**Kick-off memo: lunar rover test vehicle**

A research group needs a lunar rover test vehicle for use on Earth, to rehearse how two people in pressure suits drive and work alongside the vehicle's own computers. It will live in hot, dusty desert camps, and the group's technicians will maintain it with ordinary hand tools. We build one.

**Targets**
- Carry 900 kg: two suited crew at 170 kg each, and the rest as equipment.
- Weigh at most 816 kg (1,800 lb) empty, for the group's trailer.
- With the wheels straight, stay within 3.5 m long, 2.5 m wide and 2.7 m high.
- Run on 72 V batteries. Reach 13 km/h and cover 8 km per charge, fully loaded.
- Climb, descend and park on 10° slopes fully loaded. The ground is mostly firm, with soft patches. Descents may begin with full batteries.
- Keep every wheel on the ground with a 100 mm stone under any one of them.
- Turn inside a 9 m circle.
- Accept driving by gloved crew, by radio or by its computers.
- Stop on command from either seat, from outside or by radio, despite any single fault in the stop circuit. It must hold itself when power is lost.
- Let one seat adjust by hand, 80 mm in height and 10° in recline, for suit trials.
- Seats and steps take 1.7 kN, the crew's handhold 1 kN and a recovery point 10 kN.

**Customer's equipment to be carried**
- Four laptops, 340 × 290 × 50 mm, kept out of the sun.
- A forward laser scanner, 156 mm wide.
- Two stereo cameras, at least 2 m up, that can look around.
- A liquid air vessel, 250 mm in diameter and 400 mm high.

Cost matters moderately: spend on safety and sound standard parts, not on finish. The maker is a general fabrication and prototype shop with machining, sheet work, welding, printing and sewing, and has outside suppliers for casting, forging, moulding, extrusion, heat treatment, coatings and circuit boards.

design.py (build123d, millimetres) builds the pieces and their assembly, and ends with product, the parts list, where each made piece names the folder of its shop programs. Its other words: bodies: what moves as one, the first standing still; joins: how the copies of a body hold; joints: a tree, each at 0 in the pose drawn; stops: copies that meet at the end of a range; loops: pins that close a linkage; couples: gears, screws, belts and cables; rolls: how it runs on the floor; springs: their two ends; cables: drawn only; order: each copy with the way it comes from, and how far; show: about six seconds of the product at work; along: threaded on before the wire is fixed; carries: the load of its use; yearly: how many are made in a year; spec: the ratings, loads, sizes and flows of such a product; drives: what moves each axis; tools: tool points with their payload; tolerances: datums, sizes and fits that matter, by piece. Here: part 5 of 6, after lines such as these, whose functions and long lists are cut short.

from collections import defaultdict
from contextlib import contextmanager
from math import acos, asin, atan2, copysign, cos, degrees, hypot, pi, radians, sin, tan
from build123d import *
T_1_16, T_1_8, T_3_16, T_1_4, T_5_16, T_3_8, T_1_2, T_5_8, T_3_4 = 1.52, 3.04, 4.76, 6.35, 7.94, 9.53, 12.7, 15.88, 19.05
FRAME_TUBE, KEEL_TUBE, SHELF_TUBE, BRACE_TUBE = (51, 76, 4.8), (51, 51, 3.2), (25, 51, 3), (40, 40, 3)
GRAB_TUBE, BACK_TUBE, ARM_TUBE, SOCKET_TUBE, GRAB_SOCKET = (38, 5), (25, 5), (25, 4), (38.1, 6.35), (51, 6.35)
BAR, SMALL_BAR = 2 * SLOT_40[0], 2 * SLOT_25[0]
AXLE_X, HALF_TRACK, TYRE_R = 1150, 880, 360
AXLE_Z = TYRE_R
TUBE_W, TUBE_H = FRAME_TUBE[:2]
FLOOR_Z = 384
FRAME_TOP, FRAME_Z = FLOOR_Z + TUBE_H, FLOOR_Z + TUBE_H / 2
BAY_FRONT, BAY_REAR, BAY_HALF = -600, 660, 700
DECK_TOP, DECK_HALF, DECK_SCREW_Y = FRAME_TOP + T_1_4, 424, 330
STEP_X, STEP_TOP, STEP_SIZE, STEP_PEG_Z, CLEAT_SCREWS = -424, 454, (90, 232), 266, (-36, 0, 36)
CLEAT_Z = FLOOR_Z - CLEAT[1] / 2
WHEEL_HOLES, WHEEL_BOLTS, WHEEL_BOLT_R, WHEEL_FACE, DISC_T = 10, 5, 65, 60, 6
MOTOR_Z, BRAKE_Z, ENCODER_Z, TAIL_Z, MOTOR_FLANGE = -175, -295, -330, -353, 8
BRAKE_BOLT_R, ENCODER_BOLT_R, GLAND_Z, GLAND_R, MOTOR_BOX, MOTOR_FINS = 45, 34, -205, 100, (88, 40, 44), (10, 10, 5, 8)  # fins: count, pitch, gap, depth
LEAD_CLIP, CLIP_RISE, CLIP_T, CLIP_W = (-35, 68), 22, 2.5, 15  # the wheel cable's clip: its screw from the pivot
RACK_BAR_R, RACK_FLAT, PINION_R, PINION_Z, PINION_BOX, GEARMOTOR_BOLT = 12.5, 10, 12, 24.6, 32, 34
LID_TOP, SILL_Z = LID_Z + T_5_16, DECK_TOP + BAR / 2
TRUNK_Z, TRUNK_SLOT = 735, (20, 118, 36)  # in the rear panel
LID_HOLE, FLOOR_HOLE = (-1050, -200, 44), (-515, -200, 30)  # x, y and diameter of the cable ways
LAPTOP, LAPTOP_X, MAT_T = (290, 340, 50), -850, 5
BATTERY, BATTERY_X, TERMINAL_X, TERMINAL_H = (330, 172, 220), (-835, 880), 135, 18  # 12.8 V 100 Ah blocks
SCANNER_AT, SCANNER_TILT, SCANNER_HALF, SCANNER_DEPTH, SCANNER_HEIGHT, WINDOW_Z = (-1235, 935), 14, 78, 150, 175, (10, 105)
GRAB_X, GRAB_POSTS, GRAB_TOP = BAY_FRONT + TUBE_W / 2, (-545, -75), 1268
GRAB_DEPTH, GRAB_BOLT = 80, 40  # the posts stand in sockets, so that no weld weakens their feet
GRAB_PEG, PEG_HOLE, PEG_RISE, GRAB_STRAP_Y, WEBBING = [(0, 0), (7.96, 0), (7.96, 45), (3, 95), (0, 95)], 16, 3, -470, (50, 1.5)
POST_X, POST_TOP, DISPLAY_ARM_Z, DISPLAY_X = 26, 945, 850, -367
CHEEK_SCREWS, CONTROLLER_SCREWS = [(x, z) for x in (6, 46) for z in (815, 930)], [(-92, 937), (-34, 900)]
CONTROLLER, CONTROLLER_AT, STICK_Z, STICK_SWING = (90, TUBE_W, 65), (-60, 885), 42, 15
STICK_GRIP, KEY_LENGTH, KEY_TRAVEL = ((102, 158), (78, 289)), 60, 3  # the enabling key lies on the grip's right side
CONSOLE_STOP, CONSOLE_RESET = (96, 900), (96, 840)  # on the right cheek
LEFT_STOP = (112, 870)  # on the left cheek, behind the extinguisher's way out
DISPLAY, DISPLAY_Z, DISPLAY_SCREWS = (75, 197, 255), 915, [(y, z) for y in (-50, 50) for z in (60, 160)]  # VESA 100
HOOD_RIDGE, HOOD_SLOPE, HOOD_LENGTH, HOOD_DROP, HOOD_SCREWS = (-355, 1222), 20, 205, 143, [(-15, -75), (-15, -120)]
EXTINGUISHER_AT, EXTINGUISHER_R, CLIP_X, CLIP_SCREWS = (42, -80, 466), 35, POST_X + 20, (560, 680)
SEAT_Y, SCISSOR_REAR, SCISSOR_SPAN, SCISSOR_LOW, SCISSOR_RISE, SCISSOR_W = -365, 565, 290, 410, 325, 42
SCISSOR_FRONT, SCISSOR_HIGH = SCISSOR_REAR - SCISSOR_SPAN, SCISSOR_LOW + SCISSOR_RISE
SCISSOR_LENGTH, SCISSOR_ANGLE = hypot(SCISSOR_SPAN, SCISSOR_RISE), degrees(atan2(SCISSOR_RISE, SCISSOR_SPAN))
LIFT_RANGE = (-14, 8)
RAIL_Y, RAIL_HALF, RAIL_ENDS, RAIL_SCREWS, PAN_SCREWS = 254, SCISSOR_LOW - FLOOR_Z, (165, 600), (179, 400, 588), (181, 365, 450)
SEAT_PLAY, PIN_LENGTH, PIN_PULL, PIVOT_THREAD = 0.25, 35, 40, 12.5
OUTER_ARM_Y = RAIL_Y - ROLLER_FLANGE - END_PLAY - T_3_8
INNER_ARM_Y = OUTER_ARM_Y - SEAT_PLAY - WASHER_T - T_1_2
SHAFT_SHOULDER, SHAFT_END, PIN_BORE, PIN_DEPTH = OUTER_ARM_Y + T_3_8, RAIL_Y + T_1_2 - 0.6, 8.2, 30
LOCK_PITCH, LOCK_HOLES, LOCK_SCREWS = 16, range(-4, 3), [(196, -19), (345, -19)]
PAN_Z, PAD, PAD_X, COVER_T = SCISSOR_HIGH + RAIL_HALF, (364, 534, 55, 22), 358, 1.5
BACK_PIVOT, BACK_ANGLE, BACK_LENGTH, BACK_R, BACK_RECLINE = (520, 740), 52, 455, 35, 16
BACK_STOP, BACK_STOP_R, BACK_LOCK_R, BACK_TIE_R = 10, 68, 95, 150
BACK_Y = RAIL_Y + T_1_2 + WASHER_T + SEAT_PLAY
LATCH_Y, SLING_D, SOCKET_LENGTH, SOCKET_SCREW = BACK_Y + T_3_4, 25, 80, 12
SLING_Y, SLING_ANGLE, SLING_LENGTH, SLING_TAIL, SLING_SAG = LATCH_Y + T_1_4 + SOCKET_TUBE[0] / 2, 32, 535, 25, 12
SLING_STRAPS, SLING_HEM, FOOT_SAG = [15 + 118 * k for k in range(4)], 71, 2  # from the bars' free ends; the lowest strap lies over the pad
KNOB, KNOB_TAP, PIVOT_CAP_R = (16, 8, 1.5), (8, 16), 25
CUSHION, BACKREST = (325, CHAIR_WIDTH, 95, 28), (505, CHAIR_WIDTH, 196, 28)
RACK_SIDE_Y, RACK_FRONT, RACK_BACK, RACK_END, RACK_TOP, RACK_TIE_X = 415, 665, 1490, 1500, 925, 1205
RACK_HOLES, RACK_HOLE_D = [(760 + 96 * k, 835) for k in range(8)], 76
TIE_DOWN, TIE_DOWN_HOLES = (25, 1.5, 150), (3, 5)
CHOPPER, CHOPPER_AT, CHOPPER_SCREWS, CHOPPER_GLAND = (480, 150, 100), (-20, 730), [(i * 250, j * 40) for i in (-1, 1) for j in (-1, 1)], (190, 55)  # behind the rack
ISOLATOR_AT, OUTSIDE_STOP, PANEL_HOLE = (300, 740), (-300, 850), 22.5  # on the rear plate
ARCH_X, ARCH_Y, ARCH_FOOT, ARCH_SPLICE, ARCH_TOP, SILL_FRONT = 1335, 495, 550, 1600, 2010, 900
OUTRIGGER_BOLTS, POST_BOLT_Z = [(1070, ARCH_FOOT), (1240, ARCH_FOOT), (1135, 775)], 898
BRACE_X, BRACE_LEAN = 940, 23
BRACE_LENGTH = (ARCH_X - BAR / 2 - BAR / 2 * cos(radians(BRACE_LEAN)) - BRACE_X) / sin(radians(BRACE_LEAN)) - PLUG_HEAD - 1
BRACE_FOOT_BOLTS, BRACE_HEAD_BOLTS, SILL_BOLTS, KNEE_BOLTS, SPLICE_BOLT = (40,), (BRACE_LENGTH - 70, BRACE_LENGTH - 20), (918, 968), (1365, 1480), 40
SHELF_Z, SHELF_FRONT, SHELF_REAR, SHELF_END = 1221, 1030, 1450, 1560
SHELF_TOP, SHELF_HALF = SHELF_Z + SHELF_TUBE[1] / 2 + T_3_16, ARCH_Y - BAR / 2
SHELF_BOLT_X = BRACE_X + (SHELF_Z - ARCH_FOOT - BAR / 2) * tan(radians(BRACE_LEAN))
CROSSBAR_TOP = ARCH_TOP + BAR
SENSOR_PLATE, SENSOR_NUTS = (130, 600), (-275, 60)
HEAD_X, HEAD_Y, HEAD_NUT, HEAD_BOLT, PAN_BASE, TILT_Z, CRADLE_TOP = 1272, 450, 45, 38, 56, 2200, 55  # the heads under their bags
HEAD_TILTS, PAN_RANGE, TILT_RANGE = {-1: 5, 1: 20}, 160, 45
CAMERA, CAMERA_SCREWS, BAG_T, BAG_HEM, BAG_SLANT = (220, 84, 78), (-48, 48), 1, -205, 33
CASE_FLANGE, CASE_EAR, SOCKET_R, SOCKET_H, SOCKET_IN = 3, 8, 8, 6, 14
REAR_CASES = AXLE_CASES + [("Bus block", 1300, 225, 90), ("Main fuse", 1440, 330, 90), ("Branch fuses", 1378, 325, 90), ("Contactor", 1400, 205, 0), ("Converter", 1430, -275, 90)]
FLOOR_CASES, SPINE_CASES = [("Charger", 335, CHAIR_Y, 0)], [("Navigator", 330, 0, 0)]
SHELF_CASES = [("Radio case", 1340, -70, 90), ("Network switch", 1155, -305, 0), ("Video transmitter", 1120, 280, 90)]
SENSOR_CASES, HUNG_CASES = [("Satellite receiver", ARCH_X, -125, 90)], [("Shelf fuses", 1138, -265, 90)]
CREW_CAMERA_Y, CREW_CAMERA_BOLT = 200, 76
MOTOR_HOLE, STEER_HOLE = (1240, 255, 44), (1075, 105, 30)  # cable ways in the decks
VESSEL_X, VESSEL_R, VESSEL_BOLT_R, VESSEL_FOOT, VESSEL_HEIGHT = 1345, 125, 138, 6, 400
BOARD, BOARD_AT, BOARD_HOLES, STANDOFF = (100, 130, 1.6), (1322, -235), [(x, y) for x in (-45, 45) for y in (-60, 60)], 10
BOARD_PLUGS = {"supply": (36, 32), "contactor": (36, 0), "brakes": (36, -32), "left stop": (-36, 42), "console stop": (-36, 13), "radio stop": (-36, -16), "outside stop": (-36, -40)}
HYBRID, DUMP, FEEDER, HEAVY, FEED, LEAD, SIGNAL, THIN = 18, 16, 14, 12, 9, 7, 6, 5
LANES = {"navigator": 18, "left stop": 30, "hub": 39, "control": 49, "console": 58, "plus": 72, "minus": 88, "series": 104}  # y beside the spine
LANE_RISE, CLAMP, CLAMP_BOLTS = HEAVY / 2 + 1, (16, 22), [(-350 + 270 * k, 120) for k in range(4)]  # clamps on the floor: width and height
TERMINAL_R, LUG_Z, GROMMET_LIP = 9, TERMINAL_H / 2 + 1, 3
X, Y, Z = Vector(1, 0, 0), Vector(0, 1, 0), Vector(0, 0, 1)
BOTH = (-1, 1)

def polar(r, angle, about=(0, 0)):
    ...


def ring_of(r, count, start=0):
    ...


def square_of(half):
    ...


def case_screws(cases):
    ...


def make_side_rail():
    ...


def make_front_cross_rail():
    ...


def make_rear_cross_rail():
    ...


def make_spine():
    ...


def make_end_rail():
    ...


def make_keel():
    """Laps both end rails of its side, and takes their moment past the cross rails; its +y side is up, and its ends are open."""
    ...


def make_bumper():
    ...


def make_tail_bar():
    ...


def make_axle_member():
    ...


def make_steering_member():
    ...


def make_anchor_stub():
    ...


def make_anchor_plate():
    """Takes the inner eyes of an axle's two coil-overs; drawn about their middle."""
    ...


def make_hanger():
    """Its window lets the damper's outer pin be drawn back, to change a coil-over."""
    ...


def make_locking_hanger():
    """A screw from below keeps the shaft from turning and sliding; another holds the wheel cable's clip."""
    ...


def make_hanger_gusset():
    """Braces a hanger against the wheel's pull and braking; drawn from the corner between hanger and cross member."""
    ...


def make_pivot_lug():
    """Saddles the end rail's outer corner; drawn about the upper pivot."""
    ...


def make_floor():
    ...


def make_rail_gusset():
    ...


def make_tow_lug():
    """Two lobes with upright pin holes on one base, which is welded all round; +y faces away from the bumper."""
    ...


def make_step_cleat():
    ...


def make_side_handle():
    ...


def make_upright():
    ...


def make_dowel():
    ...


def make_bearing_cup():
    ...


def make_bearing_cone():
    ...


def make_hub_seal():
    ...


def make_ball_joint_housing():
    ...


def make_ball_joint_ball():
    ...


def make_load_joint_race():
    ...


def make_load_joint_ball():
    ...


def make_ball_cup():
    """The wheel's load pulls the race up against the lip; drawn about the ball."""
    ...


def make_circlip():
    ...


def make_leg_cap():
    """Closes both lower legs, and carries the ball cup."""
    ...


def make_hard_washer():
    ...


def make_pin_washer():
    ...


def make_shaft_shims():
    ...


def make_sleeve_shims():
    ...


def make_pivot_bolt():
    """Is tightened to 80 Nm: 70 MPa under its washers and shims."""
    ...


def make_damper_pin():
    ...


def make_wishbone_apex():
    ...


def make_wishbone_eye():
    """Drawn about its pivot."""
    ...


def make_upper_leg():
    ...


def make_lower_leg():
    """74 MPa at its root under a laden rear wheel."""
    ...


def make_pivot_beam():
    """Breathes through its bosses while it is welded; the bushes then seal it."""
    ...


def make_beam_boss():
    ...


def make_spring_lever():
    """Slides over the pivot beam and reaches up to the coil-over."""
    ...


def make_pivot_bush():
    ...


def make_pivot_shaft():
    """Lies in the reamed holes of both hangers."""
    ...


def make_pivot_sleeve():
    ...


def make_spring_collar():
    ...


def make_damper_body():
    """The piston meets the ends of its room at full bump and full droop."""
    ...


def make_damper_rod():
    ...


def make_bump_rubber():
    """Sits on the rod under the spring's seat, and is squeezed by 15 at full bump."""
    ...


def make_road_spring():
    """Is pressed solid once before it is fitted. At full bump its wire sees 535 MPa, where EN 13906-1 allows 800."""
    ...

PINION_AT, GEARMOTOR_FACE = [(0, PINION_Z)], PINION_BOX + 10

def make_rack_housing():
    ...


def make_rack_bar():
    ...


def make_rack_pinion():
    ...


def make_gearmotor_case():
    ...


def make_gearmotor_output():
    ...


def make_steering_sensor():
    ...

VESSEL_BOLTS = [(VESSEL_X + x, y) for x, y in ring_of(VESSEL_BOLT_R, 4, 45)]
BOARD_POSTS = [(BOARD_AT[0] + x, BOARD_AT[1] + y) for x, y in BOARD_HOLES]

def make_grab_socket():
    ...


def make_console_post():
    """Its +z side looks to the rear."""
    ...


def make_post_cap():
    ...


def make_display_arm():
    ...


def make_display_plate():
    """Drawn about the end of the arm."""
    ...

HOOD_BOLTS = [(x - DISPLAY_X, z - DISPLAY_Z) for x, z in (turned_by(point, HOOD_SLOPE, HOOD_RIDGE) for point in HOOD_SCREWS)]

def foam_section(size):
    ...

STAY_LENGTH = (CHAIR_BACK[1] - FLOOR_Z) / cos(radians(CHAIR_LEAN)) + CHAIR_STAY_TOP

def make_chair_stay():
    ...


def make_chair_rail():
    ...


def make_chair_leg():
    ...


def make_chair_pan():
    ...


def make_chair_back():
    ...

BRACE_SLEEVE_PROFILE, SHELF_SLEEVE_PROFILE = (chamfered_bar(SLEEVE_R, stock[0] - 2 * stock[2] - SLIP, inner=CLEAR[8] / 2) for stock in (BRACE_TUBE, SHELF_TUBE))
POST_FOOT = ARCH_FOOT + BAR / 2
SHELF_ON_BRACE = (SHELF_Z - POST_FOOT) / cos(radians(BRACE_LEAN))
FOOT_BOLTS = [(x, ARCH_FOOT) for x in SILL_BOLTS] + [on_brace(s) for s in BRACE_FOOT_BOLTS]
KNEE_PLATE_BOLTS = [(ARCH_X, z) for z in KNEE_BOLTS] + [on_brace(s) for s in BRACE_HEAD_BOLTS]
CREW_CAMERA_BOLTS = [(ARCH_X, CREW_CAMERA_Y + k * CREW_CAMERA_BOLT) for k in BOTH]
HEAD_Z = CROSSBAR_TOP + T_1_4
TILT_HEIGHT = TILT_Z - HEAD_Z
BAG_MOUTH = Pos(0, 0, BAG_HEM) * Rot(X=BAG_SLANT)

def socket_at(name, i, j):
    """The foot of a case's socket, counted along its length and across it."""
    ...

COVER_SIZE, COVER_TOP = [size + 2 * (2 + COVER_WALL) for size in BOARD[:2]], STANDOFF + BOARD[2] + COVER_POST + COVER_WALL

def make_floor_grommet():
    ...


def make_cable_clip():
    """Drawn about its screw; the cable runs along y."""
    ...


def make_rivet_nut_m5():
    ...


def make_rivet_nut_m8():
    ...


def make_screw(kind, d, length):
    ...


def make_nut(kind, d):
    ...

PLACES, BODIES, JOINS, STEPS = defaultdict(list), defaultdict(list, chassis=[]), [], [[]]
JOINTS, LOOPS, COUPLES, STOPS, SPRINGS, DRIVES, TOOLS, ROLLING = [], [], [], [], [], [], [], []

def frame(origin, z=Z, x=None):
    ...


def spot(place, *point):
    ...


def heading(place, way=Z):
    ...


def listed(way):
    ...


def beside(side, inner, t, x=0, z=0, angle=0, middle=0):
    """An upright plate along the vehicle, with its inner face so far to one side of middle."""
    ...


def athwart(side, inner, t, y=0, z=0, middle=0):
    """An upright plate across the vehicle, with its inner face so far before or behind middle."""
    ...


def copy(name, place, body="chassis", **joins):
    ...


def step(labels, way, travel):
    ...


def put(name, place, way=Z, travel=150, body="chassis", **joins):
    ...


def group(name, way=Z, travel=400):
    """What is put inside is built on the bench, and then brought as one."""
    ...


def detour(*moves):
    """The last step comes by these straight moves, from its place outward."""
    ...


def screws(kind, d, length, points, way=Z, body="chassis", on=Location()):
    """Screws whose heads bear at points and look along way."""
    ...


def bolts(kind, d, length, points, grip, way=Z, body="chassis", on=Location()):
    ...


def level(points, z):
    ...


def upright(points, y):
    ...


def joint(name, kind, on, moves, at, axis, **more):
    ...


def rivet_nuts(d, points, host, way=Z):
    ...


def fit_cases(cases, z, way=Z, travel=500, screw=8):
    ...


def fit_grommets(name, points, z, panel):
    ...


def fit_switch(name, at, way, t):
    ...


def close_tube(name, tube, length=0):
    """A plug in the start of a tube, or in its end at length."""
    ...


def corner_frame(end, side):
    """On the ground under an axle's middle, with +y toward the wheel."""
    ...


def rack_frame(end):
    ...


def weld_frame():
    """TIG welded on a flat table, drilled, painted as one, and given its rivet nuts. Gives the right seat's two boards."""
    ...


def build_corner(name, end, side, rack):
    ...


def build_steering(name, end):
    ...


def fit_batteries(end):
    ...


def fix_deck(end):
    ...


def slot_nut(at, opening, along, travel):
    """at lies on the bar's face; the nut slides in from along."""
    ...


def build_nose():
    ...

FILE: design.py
def build_rack():
    with group("rack", X, 900):
        deck = put("Rear deck", Pos(0, 0, FRAME_TOP))
        sides = [put("Rack side", beside(k, RACK_SIDE_Y, T_3_16), weld=deck) for k in BOTH]
        put("Rack back", frame((RACK_BACK, 0, 0), X, Y), X, weld=[deck, *sides])
        put("Rack tie", frame((RACK_TIE_X, -RACK_SIDE_Y, RACK_TOP - 20), Z, Y), weld=sides)
        fit_batteries(1)
    fix_deck(1)
    fit_cases(REAR_CASES, DECK_TOP)
    step([copy("Board post", Pos(x, y, DECK_TOP)) for x, y in BOARD_POSTS], Z, 10)
    put("Cover gasket", Pos(*BOARD_AT, DECK_TOP), travel=500, glue=deck)
    put("Stop board", Pos(*BOARD_AT, DECK_TOP + STANDOFF), travel=500)
    step([copy("Cover post", Pos(x, y, DECK_TOP + STANDOFF + BOARD[2])) for x, y in BOARD_POSTS], Z, 10)
    cover_ = put("Board cover", Pos(*BOARD_AT, DECK_TOP), travel=500)
    screws("Button screw", 3, 8, level(BOARD_POSTS, DECK_TOP + COVER_TOP))
    fit_grommets("Cover grommet", [(BOARD_AT[0] + x, BOARD_AT[1] + y) for x, y in BOARD_PLUGS.values()], DECK_TOP + COVER_TOP, cover_)
    put("Air vessel", Pos(VESSEL_X, 0, DECK_TOP), travel=500)
    screws("Bolt", 6, 12, level(VESSEL_BOLTS, DECK_TOP + VESSEL_FOOT))
    for k in TIE_DOWN_HOLES:
        STEPS[-1].append({"put": [copy("Tie-down", Pos(RACK_HOLES[k][0], -RACK_SIDE_Y, RACK_TOP), tie=sides[0])], "in_place": "tied"})  # without its buckle
    chopper = frame((RACK_BACK + T_3_16, *CHOPPER_AT), X, Y)
    put("Brake chopper", chopper, X)
    bolts("Cap screw", 6, 16, level(CHOPPER_SCREWS, CASE_FLANGE), CASE_FLANGE + T_3_16, on=chopper)
    fit_switch("Isolator", (RACK_BACK + T_3_16, *ISOLATOR_AT), X, T_3_16)
    fit_switch("Stop button", (RACK_BACK + T_3_16, *OUTSIDE_STOP), X, T_3_16)


def build_arch():
    outer, inner, wall = ARCH_Y + BAR / 2, ARCH_Y - BAR / 2, RACK_SIDE_Y + T_3_16
    for k in BOTH:
        y, out = k * ARCH_Y, Y * k
        for x, z in OUTRIGGER_BOLTS:
            put("Short spacer", frame((x, k * wall, z), out), out)
        put("Long spacer", frame((ARCH_X, k * wall, POST_BOLT_Z), out), out)
        put("Outrigger", beside(k, inner - T_3_16, T_3_16), out)
        with group(f"arch side {k + 2}"):
            put("Arch sill", Pos(SILL_FRONT, y, ARCH_FOOT))
            put("Lower post", frame((ARCH_X, y, POST_FOOT), X, Z))
            screws("Cap screw", 8, 65, [(ARCH_X, y, ARCH_FOOT - BAR / 2)], -Z)
            slant = frame((BRACE_X, y, POST_FOOT), -Y, (sin(radians(BRACE_LEAN)), 0, cos(radians(BRACE_LEAN))))
            with group(f"brace {k + 2}", -X, 150):
                brace = put("Brace", slant)
                for s in (*BRACE_FOOT_BOLTS, SHELF_ON_BRACE, *BRACE_HEAD_BOLTS):
                    put("Brace sleeve", slant * Pos(s, 0, -BRACE_SLEEVE_PROFILE[-1][1] / 2), heading(slant, X), round(BRACE_LENGTH - s) + 20)
                close_tube("Brace plug", brace, BRACE_LENGTH)
            for name, holes in (("Foot plate", FOOT_BOLTS), ("Knee plate", KNEE_PLATE_BOLTS)):
                put(name, beside(k, outer, T_3_16), out)
                bolts("Button screw", 8, 55, upright(holes, k * (outer + T_3_16)), BAR + T_3_16, out)
            put("Upper post", frame((ARCH_X, y, ARCH_SPLICE), X, Z))
            for j in BOTH:
                put("Splice plate", athwart(j, BAR / 2, T_3_16, y, ARCH_SPLICE, ARCH_X), X * j)
            bolts("Bolt", 8, 60, [(ARCH_X - BAR / 2 - T_3_16, y, ARCH_SPLICE + j * SPLICE_BOLT) for j in BOTH], BAR + 2 * T_3_16, -X)
        detour(out * 100, Z * 200, out * 400)
        bolts("Bolt", 8, 110, upright([*OUTRIGGER_BOLTS[:2], (ARCH_X, POST_BOLT_Z)], k * outer), outer - RACK_SIDE_Y, out)
        bolts("Bolt", 8, 70, upright(OUTRIGGER_BOLTS[2:], k * inner), inner - RACK_SIDE_Y, out)
    with group("shelf", X, 700):
        shelf = put("Shelf", Pos(0, 0, SHELF_TOP - T_3_16))
        ys = [k * (SHELF_HALF - SHELF_TUBE[0] / 2) for k in BOTH]
        for y, rail in [(y, put("Shelf rail", Pos(SHELF_FRONT, y, SHELF_Z), -Z, weld=shelf)) for y in ys]:
            for x in (SHELF_BOLT_X, ARCH_X):
                put("Shelf sleeve", frame((x, y - SHELF_SLEEVE_PROFILE[-1][1] / 2, SHELF_Z), Y), X, round(SHELF_END - x) + 20)
            for length in (0, SHELF_END - SHELF_FRONT):
                close_tube("Shelf plug", rail, length)
    for k in BOTH:
        bolts("Button screw", 8, 75, [(x, k * outer, SHELF_Z) for x in (SHELF_BOLT_X, ARCH_X)], BAR + SHELF_TUBE[0], Y * k)
    rivet_nuts(5, level(case_screws(SHELF_CASES), SHELF_TOP), shelf)
    for name, x, y, turn in HUNG_CASES:
        put(name, Pos(x, y, SHELF_TOP - T_3_16) * Rot(Z=turn) * Rot(X=180), -Z, 50)
    bolts("Button screw", 5, 16, level(case_screws(HUNG_CASES), SHELF_TOP), T_3_16 + CASE_FLANGE)
    fit_cases(SHELF_CASES, SHELF_TOP, screw=16)

    put("Crossbar", frame((ARCH_X, -outer, ARCH_TOP + BAR / 2), Z, Y))
    for y in (*SENSOR_NUTS, HEAD_NUT - HEAD_Y, HEAD_Y - HEAD_NUT):
        slot_nut((ARCH_X, y, CROSSBAR_TOP), Z, Y * copysign(1, y), 500)
    put("Sensor plate", Pos(ARCH_X, 0, CROSSBAR_TOP))
    for k in BOTH:
        put("Head plate", Pos(HEAD_X, k * HEAD_Y, CROSSBAR_TOP))
    screws("Button screw", 8, 16, [(ARCH_X, y, HEAD_Z) for y in (*SENSOR_NUTS, HEAD_NUT - HEAD_Y, HEAD_Y - HEAD_NUT)])
    screws("Cap screw", 8, 70, [(ARCH_X, k * ARCH_Y, HEAD_Z) for k in BOTH])
    fit_cases(SENSOR_CASES, HEAD_Z)
    put("Crew camera", Pos(ARCH_X, CREW_CAMERA_Y, HEAD_Z))
    screws("Cap screw", 5, 8, level(CREW_CAMERA_BOLTS, HEAD_Z + CASE_FLANGE))


def build_head(name, side):
    turret, cradle, bag = f"{name} turret", f"{name} camera", f"{name} bag"
    base, tilt = Pos(HEAD_X, side * HEAD_Y, HEAD_Z), HEAD_TILTS[side]
    nod = base * Pos(0, 0, TILT_HEIGHT) * Rot(Y=-tilt)
    unit = step([copy("Pan base", base), copy("Pan turret", base, turret), copy("Tilt cradle", nod, cradle)], Z, 100)
    for point in level(square_of(HEAD_BOLT), CASE_FLANGE):
        screws("Cap screw", 5, 8, [point], on=base)
    camera = put("Camera", nod * Pos(0, 0, CRADLE_TOP), heading(nod), body=cradle)
    screws("Bolt", 6, 12, [(x, 0, CRADLE_TOP - 5) for x in CAMERA_SCREWS], -Z, cradle, nod)
    put("Dust bag", nod * Rot(Z=180 if side > 0 else 0) * BAG_MOUTH, heading(nod), 450, bag)
    joint(f"{name} pan", "hinge", "chassis", turret, spot(base, 0, 0, PAN_BASE), Z, range=[-PAN_RANGE, PAN_RANGE])
    joint(f"{name} tilt", "hinge", turret, cradle, spot(nod), Y, range=[tilt - TILT_RANGE, tilt + TILT_RANGE])
    joint(bag, "slide", cradle, bag, spot(nod, 0, 0, CRADLE_TOP + CAMERA[2]), heading(nod), range=[0, 450], loose=True)
    DRIVES.append({"joint": f"{name} pan", "by": unit[:2], "rated": 4, "peak": 8, "speed": 60})
    DRIVES.append({"joint": f"{name} tilt", "by": unit[1:], "rated": 4, "peak": 8, "speed": 60})
    TOOLS.append({"on": camera, "at": spot(nod, -CAMERA[0] / 2, 0, CRADLE_TOP + CAMERA[2] / 2), "payload_kg": 0})


def upholster(name, size, board, place, body="chassis"):
    top = place * Pos(0, 0, T_3_16)
    pad = put(f"{name} foam", top * Pos(0, 0, foam_section(size)[1] / 2) * Rot(Z=90), heading(place), 250, body, glue=board)
    put(f"{name} cover", top, heading(place), 250, body, glue=pad)


def build_left_seat():
    inner, outer, tray_, back = "inner scissor", "outer scissor", "seat tray", "seat back"
    middle = (SCISSOR_REAR - SCISSOR_SPAN / 2, SCISSOR_LOW + SCISSOR_RISE / 2)
    rising = Vector(SCISSOR_SPAN, 0, SCISSOR_RISE).normalized()
    normal = Vector(-rising.Z, 0, rising.X)
    shafts = {inner: [(SCISSOR_FRONT, SCISSOR_LOW), (SCISSOR_REAR, SCISSOR_HIGH)], outer: [(SCISSOR_REAR, SCISSOR_LOW), (SCISSOR_FRONT, SCISSOR_HIGH)]}
    across = lambda point, k, y: frame((point[0], SEAT_Y + k * y, point[1]), Y * k)
    pins, pulled, pin_joints = {}, defaultdict(dict), []

    def lock(setting, body, place, k):
        """A pin on each side, so that the seat doesn't twist."""
        name = f"{SIDES[k]} {setting} pin"
        pins[setting], pulled[setting][name] = put("Lock pin", place, Y * k, PIN_PULL, name), PIN_PULL
        pin_joints.append((name, "slide", body, name, spot(place), Y * k))

    with group("left seat", Z, 600):
        web = put("Scissor web", frame(Vector(middle[0], SEAT_Y, middle[1]) - normal * T_3_16 / 2, normal, rising), body=inner)
        arms = [put("Inner scissor arm", beside(k, INNER_ARM_Y, T_1_2, *middle, SCISSOR_ANGLE, SEAT_Y), Y * k, body=inner, weld=web) for k in BOTH]
        for point in shafts[inner]:
            put("Seat shaft", across(point, 1, 0), Y, 560, inner, weld=arms)
        arms = []
        for k in BOTH:
            put("Thrust washer", across(middle, k, INNER_ARM_Y + T_1_2), Y * k, 30, inner)
            arms.append(put("Outer scissor arm", beside(k, OUTER_ARM_Y, T_3_8, *middle, -SCISSOR_ANGLE, SEAT_Y), Y * k, body=outer))
            put("Scissor pivot", across(middle, k, INNER_ARM_Y + T_1_2), Y * k, 30, inner)
        held = [put("Seat shaft", across(point, 1, 0), Y, 560, outer, weld=arms) for point in shafts[outer]][-1]
        rails, rollers = {}, {}
        for k in BOTH:
            for body, points in shafts.items():
                rollers[body] = step([copy("Seat roller", across(point, k, SHAFT_SHOULDER), body) for point in points], Y * k, 30)
            track = put("Base rail", beside(k, RAIL_Y, T_1_2, 0, SCISSOR_LOW, 0, SEAT_Y), Y * k)
            rails[k] = put("Tray rail", beside(k, RAIL_Y, T_1_2, 0, SCISSOR_HIGH, 0, SEAT_Y), Y * k, body=tray_)
        pan_at = Pos(0, SEAT_Y, PAN_Z)
        pan = put("Seat pan", pan_at, body=tray_)
        screws("Sunk screw", 5, 16, [(x, SEAT_Y + k * (RAIL_Y + T_1_2 / 2), PAN_Z + T_3_16) for x in PAN_SCREWS for k in BOTH], Z, tray_)
        upholster("Pad", PAD, pan, pan_at * Pos(PAD_X, 0, 0), tray_)
        face = RAIL_Y + T_1_2 + T_1_4
        for k in BOTH:
            put("Lock plate", beside(k, face - T_1_4, T_1_4, 0, SCISSOR_HIGH, 0, SEAT_Y), Y * k, body=tray_)
            screws("Button screw", 5, 16, [(x, SEAT_Y + k * face, SCISSOR_HIGH + z) for x, z in LOCK_SCREWS], Y * k, tray_)
            lock("lift", tray_, across((SCISSOR_FRONT, SCISSOR_HIGH), k, face), k)
            put("Thrust washer", across(BACK_PIVOT, k, RAIL_Y + T_1_2), Y * k, 30, tray_)
        top, tie_at = polar(BACK_LENGTH, BACK_ANGLE, BACK_PIVOT), polar(BACK_TIE_R, BACK_ANGLE, BACK_PIVOT)
        tip = polar(-SLING_LENGTH, SLING_ANGLE, top)
        sling = Pos(tip[0], SEAT_Y, tip[1]) * Rot(Y=-SLING_ANGLE)
        with group(back):
            tie = put("Back tie", frame((tie_at[0], SEAT_Y - BACK_Y, tie_at[1]), Z, Y), body=back)
            bars, length = [], SLING_LENGTH + SLING_TAIL
            for k in BOTH:
                arm = put("Back arm", beside(k, BACK_Y, T_3_4, *BACK_PIVOT, BACK_ANGLE, SEAT_Y), Y * k, body=back, weld=tie)
                latch = put("Latch plate", beside(k, LATCH_Y, T_1_4, *top, 0, SEAT_Y), Y * k, body=back, weld=arm)
                put("Sling socket", sling * frame((length - SOCKET_LENGTH, k * SLING_Y, 0), Z * k, X), Y * k, body=back, weld=latch)
            for k in BOTH:
                bars.append(put("Sling bar", sling * frame((0, k * SLING_Y, 0), X, Y.cross(X) * k), heading(sling, -X), 100, back))
                screws("Button screw", 6, 16, [(length - SOCKET_SCREW, k * (SLING_Y + SOCKET_TUBE[0] / 2), 0)], Y * k, back, sling)
            with group("sling", heading(sling, -X), 440):
                cloth = put("Sling cloth", sling * Pos(SLING_HEM, 0, 0), body=back)
                for s in SLING_STRAPS[1:]:
                    put("Sling strap", sling * Pos(s, 0, 0), heading(sling), 80, back, sew=cloth, tie=bars)
            put("Lowest strap", sling * Pos(SLING_STRAPS[0], 0, 0), heading(sling, -X), 80, back, tie=bars)
            for k in BOTH:
                put("Bar knob", sling * frame((0, k * SLING_Y, 0), -X), heading(sling, -X), 20, back)
                screws("Button screw", KNOB_TAP[0], 20, [(-KNOB[1], k * SLING_Y, 0)], -X, back, sling)
        for k in BOTH:
            put("Pivot cap", across(BACK_PIVOT, k, LATCH_Y), Y * k, 20, back)
            put("Back pivot", across(BACK_PIVOT, k, RAIL_Y + T_1_2), Y * k, 45, tray_)
            stop = screws("Cap screw", BACK_STOP, 30, [spot(across(polar(BACK_STOP_R, BACK_ANGLE, BACK_PIVOT), k, LATCH_Y))], Y * k, back)[0]
            lock("back", back, across(polar(BACK_LOCK_R, BACK_ANGLE, BACK_PIVOT), k, LATCH_Y), k)
    screws("Cap screw", 6, 16, [(x, SEAT_Y + k * (RAIL_Y + T_1_2 / 2), FLOOR_Z - T_3_16) for x in RAIL_SCREWS for k in BOTH], -Z)

    on_axis = lambda point: (point[0], SEAT_Y, point[1])
    joint("seat lift", "hinge", "chassis", outer, on_axis(shafts[outer][0]), Y, range=list(LIFT_RANGE), after=pulled["lift"], holds_by=[pins["lift"], held])
    joint(inner, "hinge", outer, inner, on_axis(middle), Y)
    joint(tray_, "hinge", inner, tray_, on_axis(shafts[inner][1]), Y)
    joint(back, "hinge", tray_, back, on_axis(BACK_PIVOT), Y, range=[0, BACK_RECLINE], after=pulled["back"], holds_by=[pins["back"], rails[1]])
    for pin in pin_joints:
        joint(*pin, range=[0, PIN_PULL], comes_out=True)
    LOOPS.append({"type": "slot", "between": ["chassis", inner], "at": on_axis(shafts[inner][0]), "axis": listed(Y), "along": listed(X)})
    LOOPS.append({"type": "slot", "between": [tray_, outer], "at": on_axis(shafts[outer][1]), "axis": listed(Y), "along": listed(X)})
    STOPS.extend({"joint": "seat lift", "at": at, "between": [rollers[inner][0], track]} for at in LIFT_RANGE)
    STOPS.extend({"joint": back, "at": at, "between": [stop, rails[1]]} for at in (0, BACK_RECLINE))


def build_console():
    face = TUBE_W / 2 + T_1_8
    put("Extinguisher clip", Pos(EXTINGUISHER_AT), -Y)
    screws("Button screw", 5, 16, [(CLIP_X, -TUBE_W / 2 - 2, z) for z in CLIP_SCREWS], -Y)
    with group("left cheek", -Y, 100):
        put("Left cheek", beside(-1, TUBE_W / 2, T_1_8, POST_X, POST_TOP))
        fit_switch("Stop button", (LEFT_STOP[0], -face, LEFT_STOP[1]), -Y, T_1_8)
    with group("right cheek", Y, 100):
        put("Right cheek", beside(1, TUBE_W / 2, T_1_8, POST_X, POST_TOP))
        for name, (x, z) in (("Stop button", CONSOLE_STOP), ("Reset button", CONSOLE_RESET)):
            fit_switch(name, (x, face, z), Y, T_1_8)
    base = Pos(CONTROLLER_AT[0], 0, CONTROLLER_AT[1])
    pivot, speed, steer, enable = base * Pos(0, 0, STICK_Z), "stick speed", "stick steering", "enabling key"
    gate, _, stick, key = step([copy("Controller base", base), copy("Controller gimbal", pivot, speed), copy("Controller stick", pivot, steer), copy("Enabling key", pivot, enable)], Z, 100)
    for k in BOTH:
        screws("Button screw", 5, 16, upright(CHEEK_SCREWS, k * face), Y * k)
        screws("Button screw", 5, 10, upright(CONTROLLER_SCREWS, k * face), Y * k)
    for name, on, axis in ((speed, "chassis", Y), (steer, speed, X)):
        joint(name, "hinge", on, name, spot(pivot), axis, range=[-STICK_SWING, STICK_SWING], holds_by="hand")
        STOPS.extend({"joint": name, "at": k * STICK_SWING, "between": [gate, stick]} for k in BOTH)
    joint(enable, "slide", steer, enable, spot(pivot, STICK_GRIP[1][0], 0, STICK_GRIP[1][1]), -Y, range=[0, KEY_TRAVEL], holds_by="hand")
    STOPS.extend({"joint": enable, "at": at, "between": [key, stick]} for at in (0, KEY_TRAVEL))
    put("Extinguisher", Pos(EXTINGUISHER_AT), Z, 520, clamp="Extinguisher clip-1")
    put("Display", Pos(DISPLAY_X, 0, DISPLAY_Z), X, 80)
    screws("Button screw", 4, 16, [(DISPLAY_X - T_3_8, y, DISPLAY_Z + z) for y, z in DISPLAY_SCREWS], -X)
    put("Display hood", Pos(HOOD_RIDGE[0], 0, HOOD_RIDGE[1]) * Rot(Y=-HOOD_SLOPE), Z, 200)
    for k in BOTH:
        screws("Button screw", 4, 8, [(DISPLAY_X + x, k * (DISPLAY[1] / 2 + T_1_16), DISPLAY_Z + z) for x, z in HOOD_BOLTS], Y * k)


def build_grab_frame():
    with group("grab frame"):
        bar = put("Grab bar", frame((GRAB_X, GRAB_POSTS[0], GRAB_TOP), X, Y))
        for name, y, k in zip(("Outer grab post", "Inner grab post"), GRAB_POSTS, BOTH):
            put(name, frame((GRAB_X, y, FRAME_TOP), -X * k, Z), -Z, weld=bar)
        put("Grab peg", frame((GRAB_X, GRAB_POSTS[0] - 14, GRAB_TOP + PEG_RISE), -Y), -Y, weld="Outer grab post-1")
    for y, k in zip(GRAB_POSTS, BOTH):
        bolts("Bolt", 8, 65, [(GRAB_X, y + k * GRAB_SOCKET[0] / 2, FRAME_TOP + GRAB_BOLT)], GRAB_SOCKET[0], Y * k)
        detour(-Y * k * 20, X * 100, Z * 1000)
    STEPS[-1].append({"put": [copy("Grab strap", Pos(GRAB_X, GRAB_STRAP_Y, GRAB_TOP), tie=bar)], "in_place": "tied"})


def fit_steps():
    for k in BOTH:  # the right step repeats the left one
        face = k * (BAY_HALF + T_1_2)
        with group(f"step {k + 2}", Y * k, 100):
            put("Step plate", beside(k, BAY_HALF, T_1_2, STEP_X, FRAME_Z))
            put("Step peg", frame((STEP_X, face, STEP_PEG_Z), Y * k), Y * k)
            screws("Bolt", 12, 35, [(STEP_X, k * BAY_HALF, STEP_PEG_Z)], -Y * k)
        screws("Button screw", 8, 30, [(STEP_X, face, FRAME_Z)], Y * k)
        screws("Button screw", 6, 30, [(STEP_X + x, face, CLEAT_Z) for x in CLEAT_SCREWS], Y * k)


def fit_wheel(name, end, side):
    wheel, hub_at = f"{name} wheel", corner_frame(end, side) * frame((0, HALF_TRACK, AXLE_Z), Y, X)
    _, tyre = step([copy("Wheel", hub_at, wheel), copy("Tyre", hub_at, wheel)], Y * side, 320)
    step([copy("Wheel bolt", hub_at * Pos(x, y, WHEEL_FACE), wheel) for x, y in ring_of(WHEEL_BOLT_R, WHEEL_BOLTS)], Y * side, 30)
    ROLLING.append([wheel, tyre])


AXLES, SIDES = {-1: "front", 1: "rear"}, {-1: "left", 1: "right"}
CORNERS = [(f"{axle} {hand}", end, side) for end, axle in AXLES.items() for side, hand in SIDES.items()]


def lay_out():
    chair_pan, chair_back = weld_frame()
    racks = {end: build_steering(name, end) for end, name in AXLES.items()}
    for name, end, side in CORNERS:
        build_corner(name, end, side, racks[end])
    build_nose()
    build_rack()
    for x, _ in CLAMP_BOLTS:
        put("Cable clamp", frame((x - CLAMP[0] / 2, 0, FLOOR_Z), X, Y), travel=80)
    screws("Cap screw", 5, 35, level(CLAMP_BOLTS, FLOOR_Z + CLAMP[1]))
    fit_cases(FLOOR_CASES, FLOOR_Z, -X, 450, 16)
    fit_cases(SPINE_CASES, FRAME_TOP, screw=16)
    for n in (1, 2):
        close_tube("Chair plug", f"Chair rail-{n}")
        close_tube("Chair plug", f"Chair stay-{n}", STAY_LENGTH)
    upholster("Backrest", BACKREST, *chair_back)
    upholster("Cushion", CUSHION, *chair_pan)
    build_left_seat()
    build_grab_frame()
    build_console()
    fit_steps()
    build_arch()
    for side, name in SIDES.items():
        build_head(f"{name} head", side)
    for corner in CORNERS:
        fit_wheel(*corner)


lay_out()

# ---------------------------------------------------------------- cables
CABLES = []
RED, DARK, PALE, YELLOW = "#b3261e rubber", "black rubber", "#efebdc rubber", "#e3c45a rubber"


def cable(d, finish, *corners, loose=False, bodies=None):
    """Straight runs with rounded corners, or a loose curve; bodies names the corners that ride on a moving body."""
    corners, through = [Vector(c) for c in corners], []
    owner = {k % len(corners): body for k, body in (bodies or {}).items()}
    runs = [b - a for a, b in zip(corners, corners[1:])]
    wanted = [0, *(1000 if loose else 4.5 * d * tan(radians(a.get_angle(b) / 2)) for a, b in zip(runs, runs[1:])), 0]
    cut = [w and w * min(1, *(runs[n].length / (wanted[n] + wanted[n + 1]) for n in (k - 1, k))) for k, w in enumerate(wanted)]
    for k, run in enumerate(runs):
        way = run.normalized()
        for n, point in ((k, corners[k] + way * cut[k]), (k + 1, corners[k + 1] - way * cut[k + 1])):
            if not through or (point - Vector(through[-1][1])).length > 1:
                through.append([owner.get(n, "chassis"), [round(v, 2) for v in point], listed(way)])
    CABLES.append({"d": d, "finish": finish, "through": through})

def plug(name, i, j, nth=0):
    return Vector(spot(PLACES[name][nth] * Pos(0, 0, SOCKET_H), *socket_at(name, i, j)))


def board_plug(name):
    return Vector(spot(PLACES["Stop board"][0], *BOARD_PLUGS[name], BOARD[2]))


def rise(start, z):
    return start, (start.X, start.Y, z)


def drop(end, z):
    return rise(end, z)[::-1]


def hoop(d, finish, start, end, z, *via):
    cable(d, finish, *rise(start, z), *level(via, z), *drop(end, z))


def trunk(lane):
    """From behind the nose box, down, along the floor beside the spine, and up over the rear batteries."""
    low, rear = FLOOR_Z + LANE_RISE, BAY_REAR + 20
    return upright([(BAY_FRONT + 85, TRUNK_Z), (BAY_FRONT + 85, low), (BAY_REAR - 145, low), (rear, 570), (rear, TRUNK_Z)], LANES[lane])


def in_lane(lane, x):
    return x, LANES[lane], TRUNK_Z


def terminal(end, row, pole, way):
    """The side of a battery's terminal that looks along way."""
    return Vector(BATTERY_X[end > 0] + pole * TERMINAL_X, row * BATTERY[1], DECK_TOP + T_1_8 + BATTERY[2] + LUG_Z) + way * TERMINAL_R


def over_bar(start, way):
    """From a terminal up over the battery bar."""
    return [start, start + way * 22, *(Vector(start.X + way.X * run, start.Y, TRUNK_Z) for run in (76, 160))]


def axle_plug(name, end, side, i, j):
    """A controller's socket: i is 0 at its -y end, and j counts away from the vehicle's middle."""
    return plug(name, i, 2 - j if end > 0 else j, end + 1 + (side > 0) if name == "Drive controller" else int(end > 0))


def drive_plug(end, side, outer, j):
    return axle_plug("Drive controller", end, side, int((side > 0) == outer), j)


def steering_plug(end, side, j):
    return axle_plug("Steering controller", end, side, int(side > 0), j)


def wire_power():
    for end in BOTH:
        for row, pole in ((-1, end), (0, -end)):
            cable(HEAVY, RED, terminal(end, row, pole, Y), terminal(end, row + 1, pole, -Y))
    start, finish = terminal(-1, 1, -1, X), terminal(1, 1, 1, -X)
    cable(HEAVY, RED, *over_bar(start, X), in_lane("series", -740), *trunk("series"), in_lane("series", 770), *over_bar(finish, -X)[::-1])
    start = terminal(-1, -1, 1, -X)
    cable(HEAVY, DARK, *over_bar(start, -X), (-1000, start.Y + 30, TRUNK_Z), (-1215, -60, 645), *drop(plug("Main fuse", 2, 0), 645))
    hoop(HEAVY, DARK, plug("Main fuse", 0, 0), plug("Bus block", 4, 1), 600)
    for lane, finish, i in (("plus", RED, 0), ("minus", DARK, 1)):
        cable(HEAVY, finish, *rise(plug("Bus block", 2 + i, 1), TRUNK_Z), in_lane(lane, -1150), *trunk(lane), in_lane(lane, 1130 - 20 * i), *drop(plug("Bus block", i, 0, 1), TRUNK_Z))
    start = terminal(1, -1, -1, X)
    cable(HEAVY, RED, *over_bar(start, X), (1120, start.Y, 800), (1160, 366, 800), *drop(plug("Main fuse", 2, 0, 1), 800))
    switch = Vector(RACK_BACK + T_3_16 - 42, *ISOLATOR_AT)
    cable(HEAVY, RED, *rise(plug("Main fuse", 1, 0, 1), 620), (1340, 330, 640), (1340, switch.Y, switch.Z), switch)
    stud = switch + (12, -9, 0)
    cable(HEAVY, RED, stud, stud - Y * 50, *drop(plug("Contactor", 1, 0), stud.Z))
    hoop(HEAVY, RED, plug("Contactor", 0, 1), plug("Bus block", 4, 0, 1), 610)
    gland = Vector(spot(PLACES["Brake chopper"][0], CHOPPER_GLAND[0], -CHOPPER[1] / 2 - SOCKET_H, CHOPPER_GLAND[1]))
    cable(DUMP, RED, *rise(gland, 585), (1460, gland.Y - 5, 585), (1375, 150, 645), *drop(plug("Bus block", 2, 0, 1), 645))
    for side in BOTH:
        hoop(FEEDER, DARK, plug("Bus block", 4 * (side > 0), 0), drive_plug(-1, side, False, 2), 600)
    hoop(FEED, DARK, plug("Bus block", 1, 0), steering_plug(-1, -1, 2), 570)
    hoop(FEEDER, DARK, plug("Bus block", 0, 1, 1), drive_plug(1, -1, False, 2), 590, (1190, 80))
    hoop(FEED, DARK, plug("Bus block", 1, 1, 1), steering_plug(1, 1, 2), 660)
    hoop(FEEDER, DARK, plug("Bus block", 2, 1, 1), drive_plug(1, 1, False, 2), 600)
    hoop(LEAD, RED, plug("Contactor", 1, 1), plug("Branch fuses", 0, 0), 590)
    hoop(LEAD, RED, plug("Main fuse", 0, 0, 1), plug("Branch fuses", 1, 1), 560)
    for finish, source, j, z in ((RED, plug("Branch fuses", 1, 0), 0, 620), (DARK, plug("Bus block", 3, 0, 1), 1, 690)):
        hoop(THIN, finish, source, plug("Converter", 1, j), z, (1450, 226), (1479, 150), (1479, -130))
    for finish, sink, j in ((DARK, plug("Bus block", 4, 1, 1), 0), (RED, plug("Branch fuses", 0, 1), 1)):
        cable(LEAD, finish, *rise(plug("Charger", 1, j), 592), (692, 240 + 35 * j, 592), (692, 240 + 35 * j, 765), (1200, 240 + 35 * j, 765), *drop(sink, 680))


def wire_axles():
    for name, end, side in CORNERS:
        c, motor, away = corner_frame(end, side), PLACES["Motor stator"][end + 1 + (side > 0)], end * side
        knuckle, stand_off = f"{name} upright", HYBRID / 2 + CLIP_T + 0.1
        clip = Vector(spot(PLACES["Cable clip"][end + 1 + (side > 0)], CLIP_RISE, 0, stand_off))
        hole, gland = Vector(clip.X, side * MOTOR_HOLE[1], clip.Z), Vector(spot(motor, GLAND_R, 0, GLAND_Z))
        # Between clip and gland 560 of cable hang in a loop, which bends freely at full lock and stays clear of the tyre
        loop = [clip + Y * side * 70, spot(c, away * 180, 500, 260), spot(c, away * 260, 600, 252), gland + X * end * 150, gland]
        cable(HYBRID, DARK, *rise(drive_plug(end, side, True, 0), 615), *drop(hole, 615), *loop, bodies={-4: f"{name} lower wishbone", -3: knuckle, -2: knuckle, -1: knuckle})
        for r, z, y in ((60, ENCODER_Z + 12, 0), (28, ENCODER_Z - 13, 9)):
            lead = [(r, 0, z), (MOTOR_BOX[0] - 8, y, z), (MOTOR_BOX[0] - 8, y, GLAND_Z - MOTOR_BOX[2] / 2)]
            cable(THIN, DARK, *(spot(motor, *p) for p in lead), bodies=dict.fromkeys(range(3), knuckle))
        hoop(LEAD, DARK, drive_plug(end, side, False, 1), steering_plug(end, side, 1), 575)
    for end in BOTH:
        rack, x, y = rack_frame(end), end * STEER_HOLE[0], end * STEER_HOLE[1]
        tail, sensor = Vector(spot(rack, GEARMOTOR_FACE + 160, -35, PINION_Z)), Vector(spot(rack, -PINION_BOX - 20, 0, PINION_Z))
        hole = Vector(x + end * 5, y + end * 5, tail.Z + 8)
        cable(LEAD, DARK, *rise(steering_plug(end, -end, 0), 600), *drop(hole, 600), (tail.X, hole.Y, tail.Z), tail)
        cable(THIN, DARK, *rise(steering_plug(end, end, 0), 560), *drop(Vector(x - end * 5, y - end * 4, sensor.Z), 560), sensor + X * end * 60, sensor)
    hoop(LEAD, DARK, board_plug("brakes"), drive_plug(1, -1, False, 0), 680)
    cable(LEAD, DARK, *rise(drive_plug(-1, 1, False, 0), 670), (-1084, LANES["control"], 670), in_lane("control", -1020), *trunk("control"),
          in_lane("control", 1060), (1084, LANES["control"], 680), *drop(drive_plug(1, 1, False, 0), 680))
    hoop(LEAD, DARK, drive_plug(-1, -1, False, 0), plug("Nose hub", 2, 0), 600)


def wire_stops():
    left = Vector(LEFT_STOP[0], 4, LEFT_STOP[1] - 9)
    cable(THIN, YELLOW, *rise(left, 520), (left.X + 15, LANES["left stop"], 480), (left.X + 40, *trunk("left stop")[1][1:]), *trunk("left stop")[2:],
          in_lane("left stop", 1110), *drop(board_plug("left stop"), TRUNK_Z))
    body = Vector(CONSOLE_STOP[0], -4, CONSOLE_STOP[1] - 9)
    cable(THIN, YELLOW, *rise(body - Z * (CONSOLE_STOP[1] - CONSOLE_RESET[1]), 520), (body.X + 30, LANES["console"], 480), (body.X + 60, *trunk("console")[1][1:]), *trunk("console")[2:],
          in_lane("console", 1160), (1200, -130, 745), (1245, -222, 745), *drop(board_plug("console stop"), 745))
    reset = Vector(CONSOLE_RESET[0] + 9, -6, CONSOLE_RESET[1])
    cable(THIN, YELLOW, reset, reset + X * 30, body + (39, -2, 9), body + (9, -2, 9))
    inner = Vector(RACK_BACK + T_3_16 - 42, *OUTSIDE_STOP)
    cable(THIN, YELLOW, inner, inner - X * 50, *drop(board_plug("outside stop"), inner.Z))
    hoop(THIN, RED, plug("Converter", 1, 2), board_plug("supply"), 570)
    hoop(THIN, DARK, board_plug("contactor"), plug("Contactor", 0, 0), 700, (1479, -150), (1479, 120))


def wire_nose():
    cable(LEAD, DARK, *rise(plug("Nose hub", 2, 2), 705), (-1150, LANES["hub"], 705), in_lane("hub", -1060), *trunk("hub"), in_lane("hub", 1135),
          (1180, -220, TRUNK_Z + 30), (1230, -346, TRUNK_Z + 30), *drop(plug("Converter", 0, 2), TRUNK_Z + 30))
    socket, y = Vector(DISPLAY_X + 40, LANES["console"], DISPLAY_Z), LANES["console"]
    cable(SIGNAL, DARK, *rise(plug("Nose hub", 2, 1), 622), (-1050, y, 622), in_lane("console", -1010), in_lane("console", -560), (-500, y, DISPLAY_ARM_Z), *drop(socket, DISPLAY_ARM_Z))
    start = Vector(CONTROLLER_AT[0] - CONTROLLER[0] / 2, 0, CONTROLLER_AT[1] + 5)
    cable(THIN, DARK, start, *drop(Vector(DISPLAY_X + 40, 0, DISPLAY_Z), start.Z))

    def through_lid(row, j, z):
        """From the hub up through the lid, to the height z."""
        way = Vector(LID_HOLE[0] + 10 * (1 - j), LID_HOLE[1] + 12 * row - 6, z)
        return *rise(plug("Nose hub", row, j), 690 + 15 * j), *drop(way, 690 + 15 * j)

    for row, side in ((0, -1), (1, 1)):
        for j in (0, 1):
            port = Vector(LAPTOP_X - 100, side * LAPTOP[1], LID_TOP + 40 + j * LAPTOP[2])
            *lead, top = through_lid(row, j, port.Z)
            cable(THIN, DARK if j else RED, *lead, top, (top.X, port.Y + side * 55, port.Z), port + Y * side * 55, port)
    lamp = Vector(spot(PLACES["Work light"][0], 34, 0, 38))
    cable(THIN, RED, *through_lid(0, 2, lamp.Z + 20), (-1110, -90, lamp.Z + 10), (-1150, 0, lamp.Z), lamp)
    scanner = PLACES["Scanner plug"][0]
    bows = [[Vector(spot(scanner, -35, y, SCANNER_HEIGHT + z)) for z in (20, 75)] + [(-1230, y, 1165), (-1130, y, 1030)] for y in (14, -14)]
    cable(SIGNAL, DARK, *through_lid(1, 2, 950), *bows[0][::-1])
    port = Vector(LAPTOP_X - LAPTOP[0] / 2, -40, LID_TOP + 96)
    cable(SIGNAL, PALE, *bows[1], port - X * 50, port, loose=True)
    start, port = Vector(spot(PLACES["Tilt meter"][0], 34, 0, 70)), port - Y * 60
    cable(THIN, PALE, start, start + X * 40, port - X * 70, port, loose=True)

    # Two pale network lines run from the shelf down the left brace, and under the floor to the laptops
    for k in BOTH:
        start, port = plug("Radio case", 1, 2 + (k > 0)), Vector(LAPTOP_X + LAPTOP[0] / 2, FLOOR_HOLE[1] + 5 * k, LID_TOP + 96)
        line = [(1262, 30, 1475), (1245, -300, 1452), (1205, -545, 1370), (1210, -538, 1120), (1030, -535, 925), (978, -535, 760), (868, -540, 585), (745, -610, 540),
                (700, -700, 430), (660, -700, 352), (500, -690, 345), (30, -660, 358), (-220, -640, 295), (-420, -590, 345), (-490, -480, 305), (-505, -340, 305)]
        cable(SIGNAL, PALE, *rise(start, 1440), *(Vector(p) + Vector(3, -3, -4) * k for p in line), (FLOOR_HOLE[0], port.Y, 315 - 5 * k), (FLOOR_HOLE[0], port.Y, 420),
              (FLOOR_HOLE[0], port.Y, port.Z - 100), (FLOOR_HOLE[0], port.Y, port.Z), port + X * 100, port, loose=True)


def wire_arch():
    front, top = SHELF_FRONT - 18, SHELF_TOP + 125

    def to_shelf(d, finish, lead, y, end):
        cable(d, finish, *lead, (front, y, SHELF_Z - 100), (front, y, SHELF_TOP + 30), (end.X - 60, end.Y, end.Z + 30), *drop(end, end.Z + 30))

    cable(LEAD, DARK, *rise(plug("Converter", 0, 1), 960), (1200, -340, 1030), *drop(plug("Shelf fuses", 0, 0), 1085))
    to_shelf(LEAD, DARK, rise(plug("Shelf fuses", 1, 0), SHELF_Z - 100), -280, plug("Network switch", 0, 0))
    hoop(SIGNAL, DARK, plug("Network switch", 1, 0), plug("Radio case", 0, 3), top - 8)
    cable(THIN, PALE, *rise(plug("Network switch", 0, 1), top - 35), (front - 15, -215, SHELF_TOP + 10), (front - 15, 150, SHELF_TOP - 5), (front - 15, 290, SHELF_Z - 110),
          (front - 25, 365, SHELF_Z - 40), (front - 25, 365, SHELF_TOP + 75), *drop(plug("Video transmitter", 1, 0), SHELF_TOP + 75), loose=True)
    hank = [(1150 - 1.5 * k, -50 + 45 * sin(radians(60 * k)), 1165 - 45 * cos(radians(60 * k))) for k in range(14)]
    cable(LEAD, RED, *rise(plug("Radio case", 0, 1), top + 25), (SHELF_REAR + 55, -310, top + 10), (SHELF_REAR + 55, -200, SHELF_Z - 70), (SHELF_REAR - 60, -130, SHELF_Z - 90), *hank,
          (1100, 80, SHELF_Z - 70), (front - 30, 230, SHELF_Z - 60), (front - 40, 130, SHELF_TOP + 40), *drop(plug("Video transmitter", 0, 0), SHELF_TOP + 80), loose=True)
    cable(THIN, YELLOW, *rise(board_plug("radio stop"), 960), (SHELF_REAR + 20, -260, 1100), (SHELF_REAR + 20, -260, top - 8), *drop(plug("Radio case", 0, 0), top - 8))
    cable(SIGNAL, DARK, *rise(plug("Navigator", 0, 0), 600), (BAY_REAR + 20, LANES["navigator"], 600), in_lane("navigator", BAY_REAR + 20), (front - 40, LANES["navigator"], 800),
          (front, -25, 1000), (front, -25, SHELF_TOP + 20), (1180, -150, SHELF_TOP + 20), (1225, -200, top - 8), *drop(plug("Radio case", 0, 2), top - 8))
    # The transmitter's supply has its spare length coiled under the shelf
    coil = [(1280 + 110 * cos(radians(60 * k - 90)), 372 + 1.5 * k, 1075 + 118 * sin(radians(60 * k - 90))) for k in range(16)]
    end = plug("Video transmitter", 0, 1)
    cable(LEAD, DARK, *rise(plug("Converter", 0, 0), 900), (1466, -346, 960), (1400, 150, 960), (1180, 300, 955), *coil, (1100, 400, 1170), (front - 10, 330, 1160), (front - 10, 270, 1290), *drop(end, end.Z + 45), loose=True)

    bases = {side: Vector(HEAD_X - 44, side * HEAD_Y, HEAD_Z + 28) for side in BOTH}
    up_to = lambda side: [bases[side] + (15, -side * 15, -130), bases[side] + (-5, -side * 15, -70), bases[side] - X * 32, bases[side]]
    cable(SIGNAL, DARK, *rise(plug("Radio case", 1, 1), 1375), (1340, 330, 1310), (1290, 455, 1400), (1235, 535, 1570), (1300, 510, 1740), (1295, 480, 1890), *up_to(1), loose=True)
    cable(SIGNAL, DARK, *rise(plug("Radio case", 1, 0), 1390), (1370, 440, 1340), (1368, 440, 1520), (1345, 445, 1900), (1300, 400, 1965), (1290, 150, 1950), (1290, -10, 2020),
          (1295, -200, 2030), (1290, -310, 1975), *up_to(-1), loose=True)
    socket = Vector(ARCH_X, CREW_CAMERA_Y + 26, HEAD_Z + 68)
    cable(THIN, DARK, *rise(plug("Video transmitter", 1, 1), 1360), (1290, 440, 1380), (1320, 455, 1600), (1310, 450, 1900), (1280, 380, 1975), (1240, 280, 1990), (1250, 290, socket.Z), socket + Y * 55, socket, loose=True)
    cable(THIN, YELLOW, *rise(plug("Satellite receiver", 1, 0), 2170), (1370, 60, 2150), (1430, 130, 2070), (1385, 330, 2000), (1372, 490, 1985), (1364, 526, 1850), (1364, 526, 1440),
          (1392, 500, 1345), (1440, 330, 1300), (1475, 150, 1345), (1475, -200, 1400), (1330, -215, 1410), *drop(plug("Network switch", 1, 1), 1385), loose=True)
    for n, (side, name) in enumerate(SIDES.items()):
        start, camera = Vector(spot(PLACES["Pan turret"][n], 30, 0, PAN_BASE + 15)), PLACES["Camera"][n]
        cable(THIN, DARK, start, start + X * 65, spot(camera, 95, 0, -50), spot(camera, 95, 0, 0), loose=True,
              bodies={0: f"{name} head turret", 1: f"{name} head turret", 2: f"{name} head camera", 3: f"{name} head camera"})


wire_power()
wire_axles()
wire_stops()
wire_nose()
wire_arch()


def copies(name, piece):
    return [place * piece for place in PLACES[name]]


if __name__ == "__main__":
    assembly = Compound(children=[
        *copies("Spine", make_spine()),  # Spine
        *copies("Front cross rail", make_front_cross_rail()),  # Front cross rail
        *copies("Rear cross rail", make_rear_cross_rail()),  # Rear cross rail
        *copies("Side rail", make_side_rail()),  # Side rail
        *copies("Grab socket", make_grab_socket()),  # Grab socket
        *copies("End rail", make_end_rail()),  # End rail
        *copies("Axle member", make_axle_member()),  # Axle member
        *copies("Steering member", make_steering_member()),  # Steering member
        *copies("Anchor stub", make_anchor_stub()),  # Anchor stub
        *copies("Anchor plate", make_anchor_plate()),  # Anchor plate
        *copies("Bumper", make_bumper()),  # Bumper
        *copies("Tow lug", make_tow_lug()),  # Tow lug
        *copies("Hanger", make_hanger()),  # Hanger
        *copies("Hanger gusset", make_hanger_gusset()),  # Hanger gusset
        *copies("Pivot lug", make_pivot_lug()),  # Pivot lug
        *copies("Locking hanger", make_locking_hanger()),  # Locking hanger
        *copies("Tail bar", make_tail_bar()),  # Tail bar
        *copies("Floor", make_floor()),  # Floor
        *copies("Keel", make_keel()),  # Keel
        *copies("Step cleat", make_step_cleat()),  # Step cleat
        *copies("Rail gusset", make_rail_gusset()),  # Rail gusset
        *copies("Side handle", make_side_handle()),  # Side handle
        *copies("Console post", make_console_post()),  # Console post
        *copies("Post cap", make_post_cap()),  # Post cap
        *copies("Display arm", make_display_arm()),  # Display arm
        *copies("Display plate", make_display_plate()),  # Display plate
        *copies("Chair stay", make_chair_stay()),  # Chair stay
        *copies("Chair leg", make_chair_leg()),  # Chair leg
        *copies("Chair rail", make_chair_rail()),  # Chair rail
        *copies("Chair pan", make_chair_pan()),  # Chair pan
        *copies("Chair back", make_chair_back()),  # Chair back
        *copies("Rivet nut M5", make_rivet_nut_m5()),  # Rivet nut M5
        *copies("Rivet nut M8", make_rivet_nut_m8()),  # Rivet nut M8
        *copies("Floor grommet", make_floor_grommet()),  # Floor grommet
        *copies("Rack housing", make_rack_housing()),  # Rack housing
        *copies("Rack bar", make_rack_bar()),  # Rack bar
        *copies("Rack pinion", make_rack_pinion()),  # Rack pinion
        *copies("Gearmotor case", make_gearmotor_case()),  # Gearmotor case
        *copies("Gearmotor output", make_gearmotor_output()),  # Gearmotor output
        *copies("Cap screw M6x16", make_screw("Cap screw", 6, 16)),  # Cap screw M6x16
        *copies("Steering sensor", make_steering_sensor()),  # Steering sensor
        *copies("Cap screw M4x10", make_screw("Cap screw", 4, 10)),  # Cap screw M4x10
        *copies("Cap screw M8x30", make_screw("Cap screw", 8, 30)),  # Cap screw M8x30
        *copies("Pivot beam", make_pivot_beam()),  # Pivot beam
        *copies("Spring lever", make_spring_lever()),  # Spring lever
        *copies("Beam boss", make_beam_boss()),  # Beam boss
        *copies("Lower leg", make_lower_leg()),  # Lower leg
        *copies("Leg cap", make_leg_cap()),  # Leg cap
        *copies("Ball cup", make_ball_cup()),  # Ball cup
        *copies("Load joint race", make_load_joint_race()),  # Load joint race
        *copies("Load joint ball", make_load_joint_ball()),  # Load joint ball
        *copies("Circlip", make_circlip()),  # Circlip
        *copies("Pivot bush", make_pivot_bush()),  # Pivot bush
        *copies("Damper body", make_damper_body()),  # Damper body
        *copies("Damper rod", make_damper_rod()),  # Damper rod
        *copies("Bump rubber", make_bump_rubber()),  # Bump rubber
        *copies("Road spring", make_road_spring()),  # Road spring
        *copies("Spring collar", make_spring_collar()),  # Spring collar
        *copies("Pin washer", make_pin_washer()),  # Pin washer
        *copies("Damper pin", make_damper_pin()),  # Damper pin
        *copies("Hard washer", make_hard_washer()),  # Hard washer
        *copies("Lock nut M12", make_nut("Lock nut", 12)),  # Lock nut M12
        *copies("Shaft shims", make_shaft_shims()),  # Shaft shims
        *copies("Pivot shaft", make_pivot_shaft()),  # Pivot shaft
        *copies("Cap screw M6x25", make_screw("Cap screw", 6, 25)),  # Cap screw M6x25
        *copies("Cable clip", make_cable_clip()),  # Cable clip
        *copies("Wishbone apex", make_wishbone_apex()),  # Wishbone apex
        *copies("Upper leg", make_upper_leg()),  # Upper leg
        *copies("Wishbone eye", make_wishbone_eye()),  # Wishbone eye
        *copies("Pivot sleeve", make_pivot_sleeve()),  # Pivot sleeve
        *copies("Sleeve shims", make_sleeve_shims()),  # Sleeve shims
        *copies("Ball joint ball", make_ball_joint_ball()),  # Ball joint ball
        *copies("Ball joint housing", make_ball_joint_housing()),  # Ball joint housing
        *copies("Jam nut M20x1.5", make_nut("Jam nut", 20)),  # Jam nut M20x1.5
        *copies("Pivot bolt", make_pivot_bolt()),  # Pivot bolt
        *copies("Upright", make_upright()),  # Upright
        *copies("Dowel", make_dowel()),  # Dowel
        *copies("Bearing cup", make_bearing_cup()),  # Bearing cup
        *copies("Bearing cone", make_bearing_cone()),  # Bearing cone
        *copies("Hub seal", make_hub_seal()),  # Hub seal
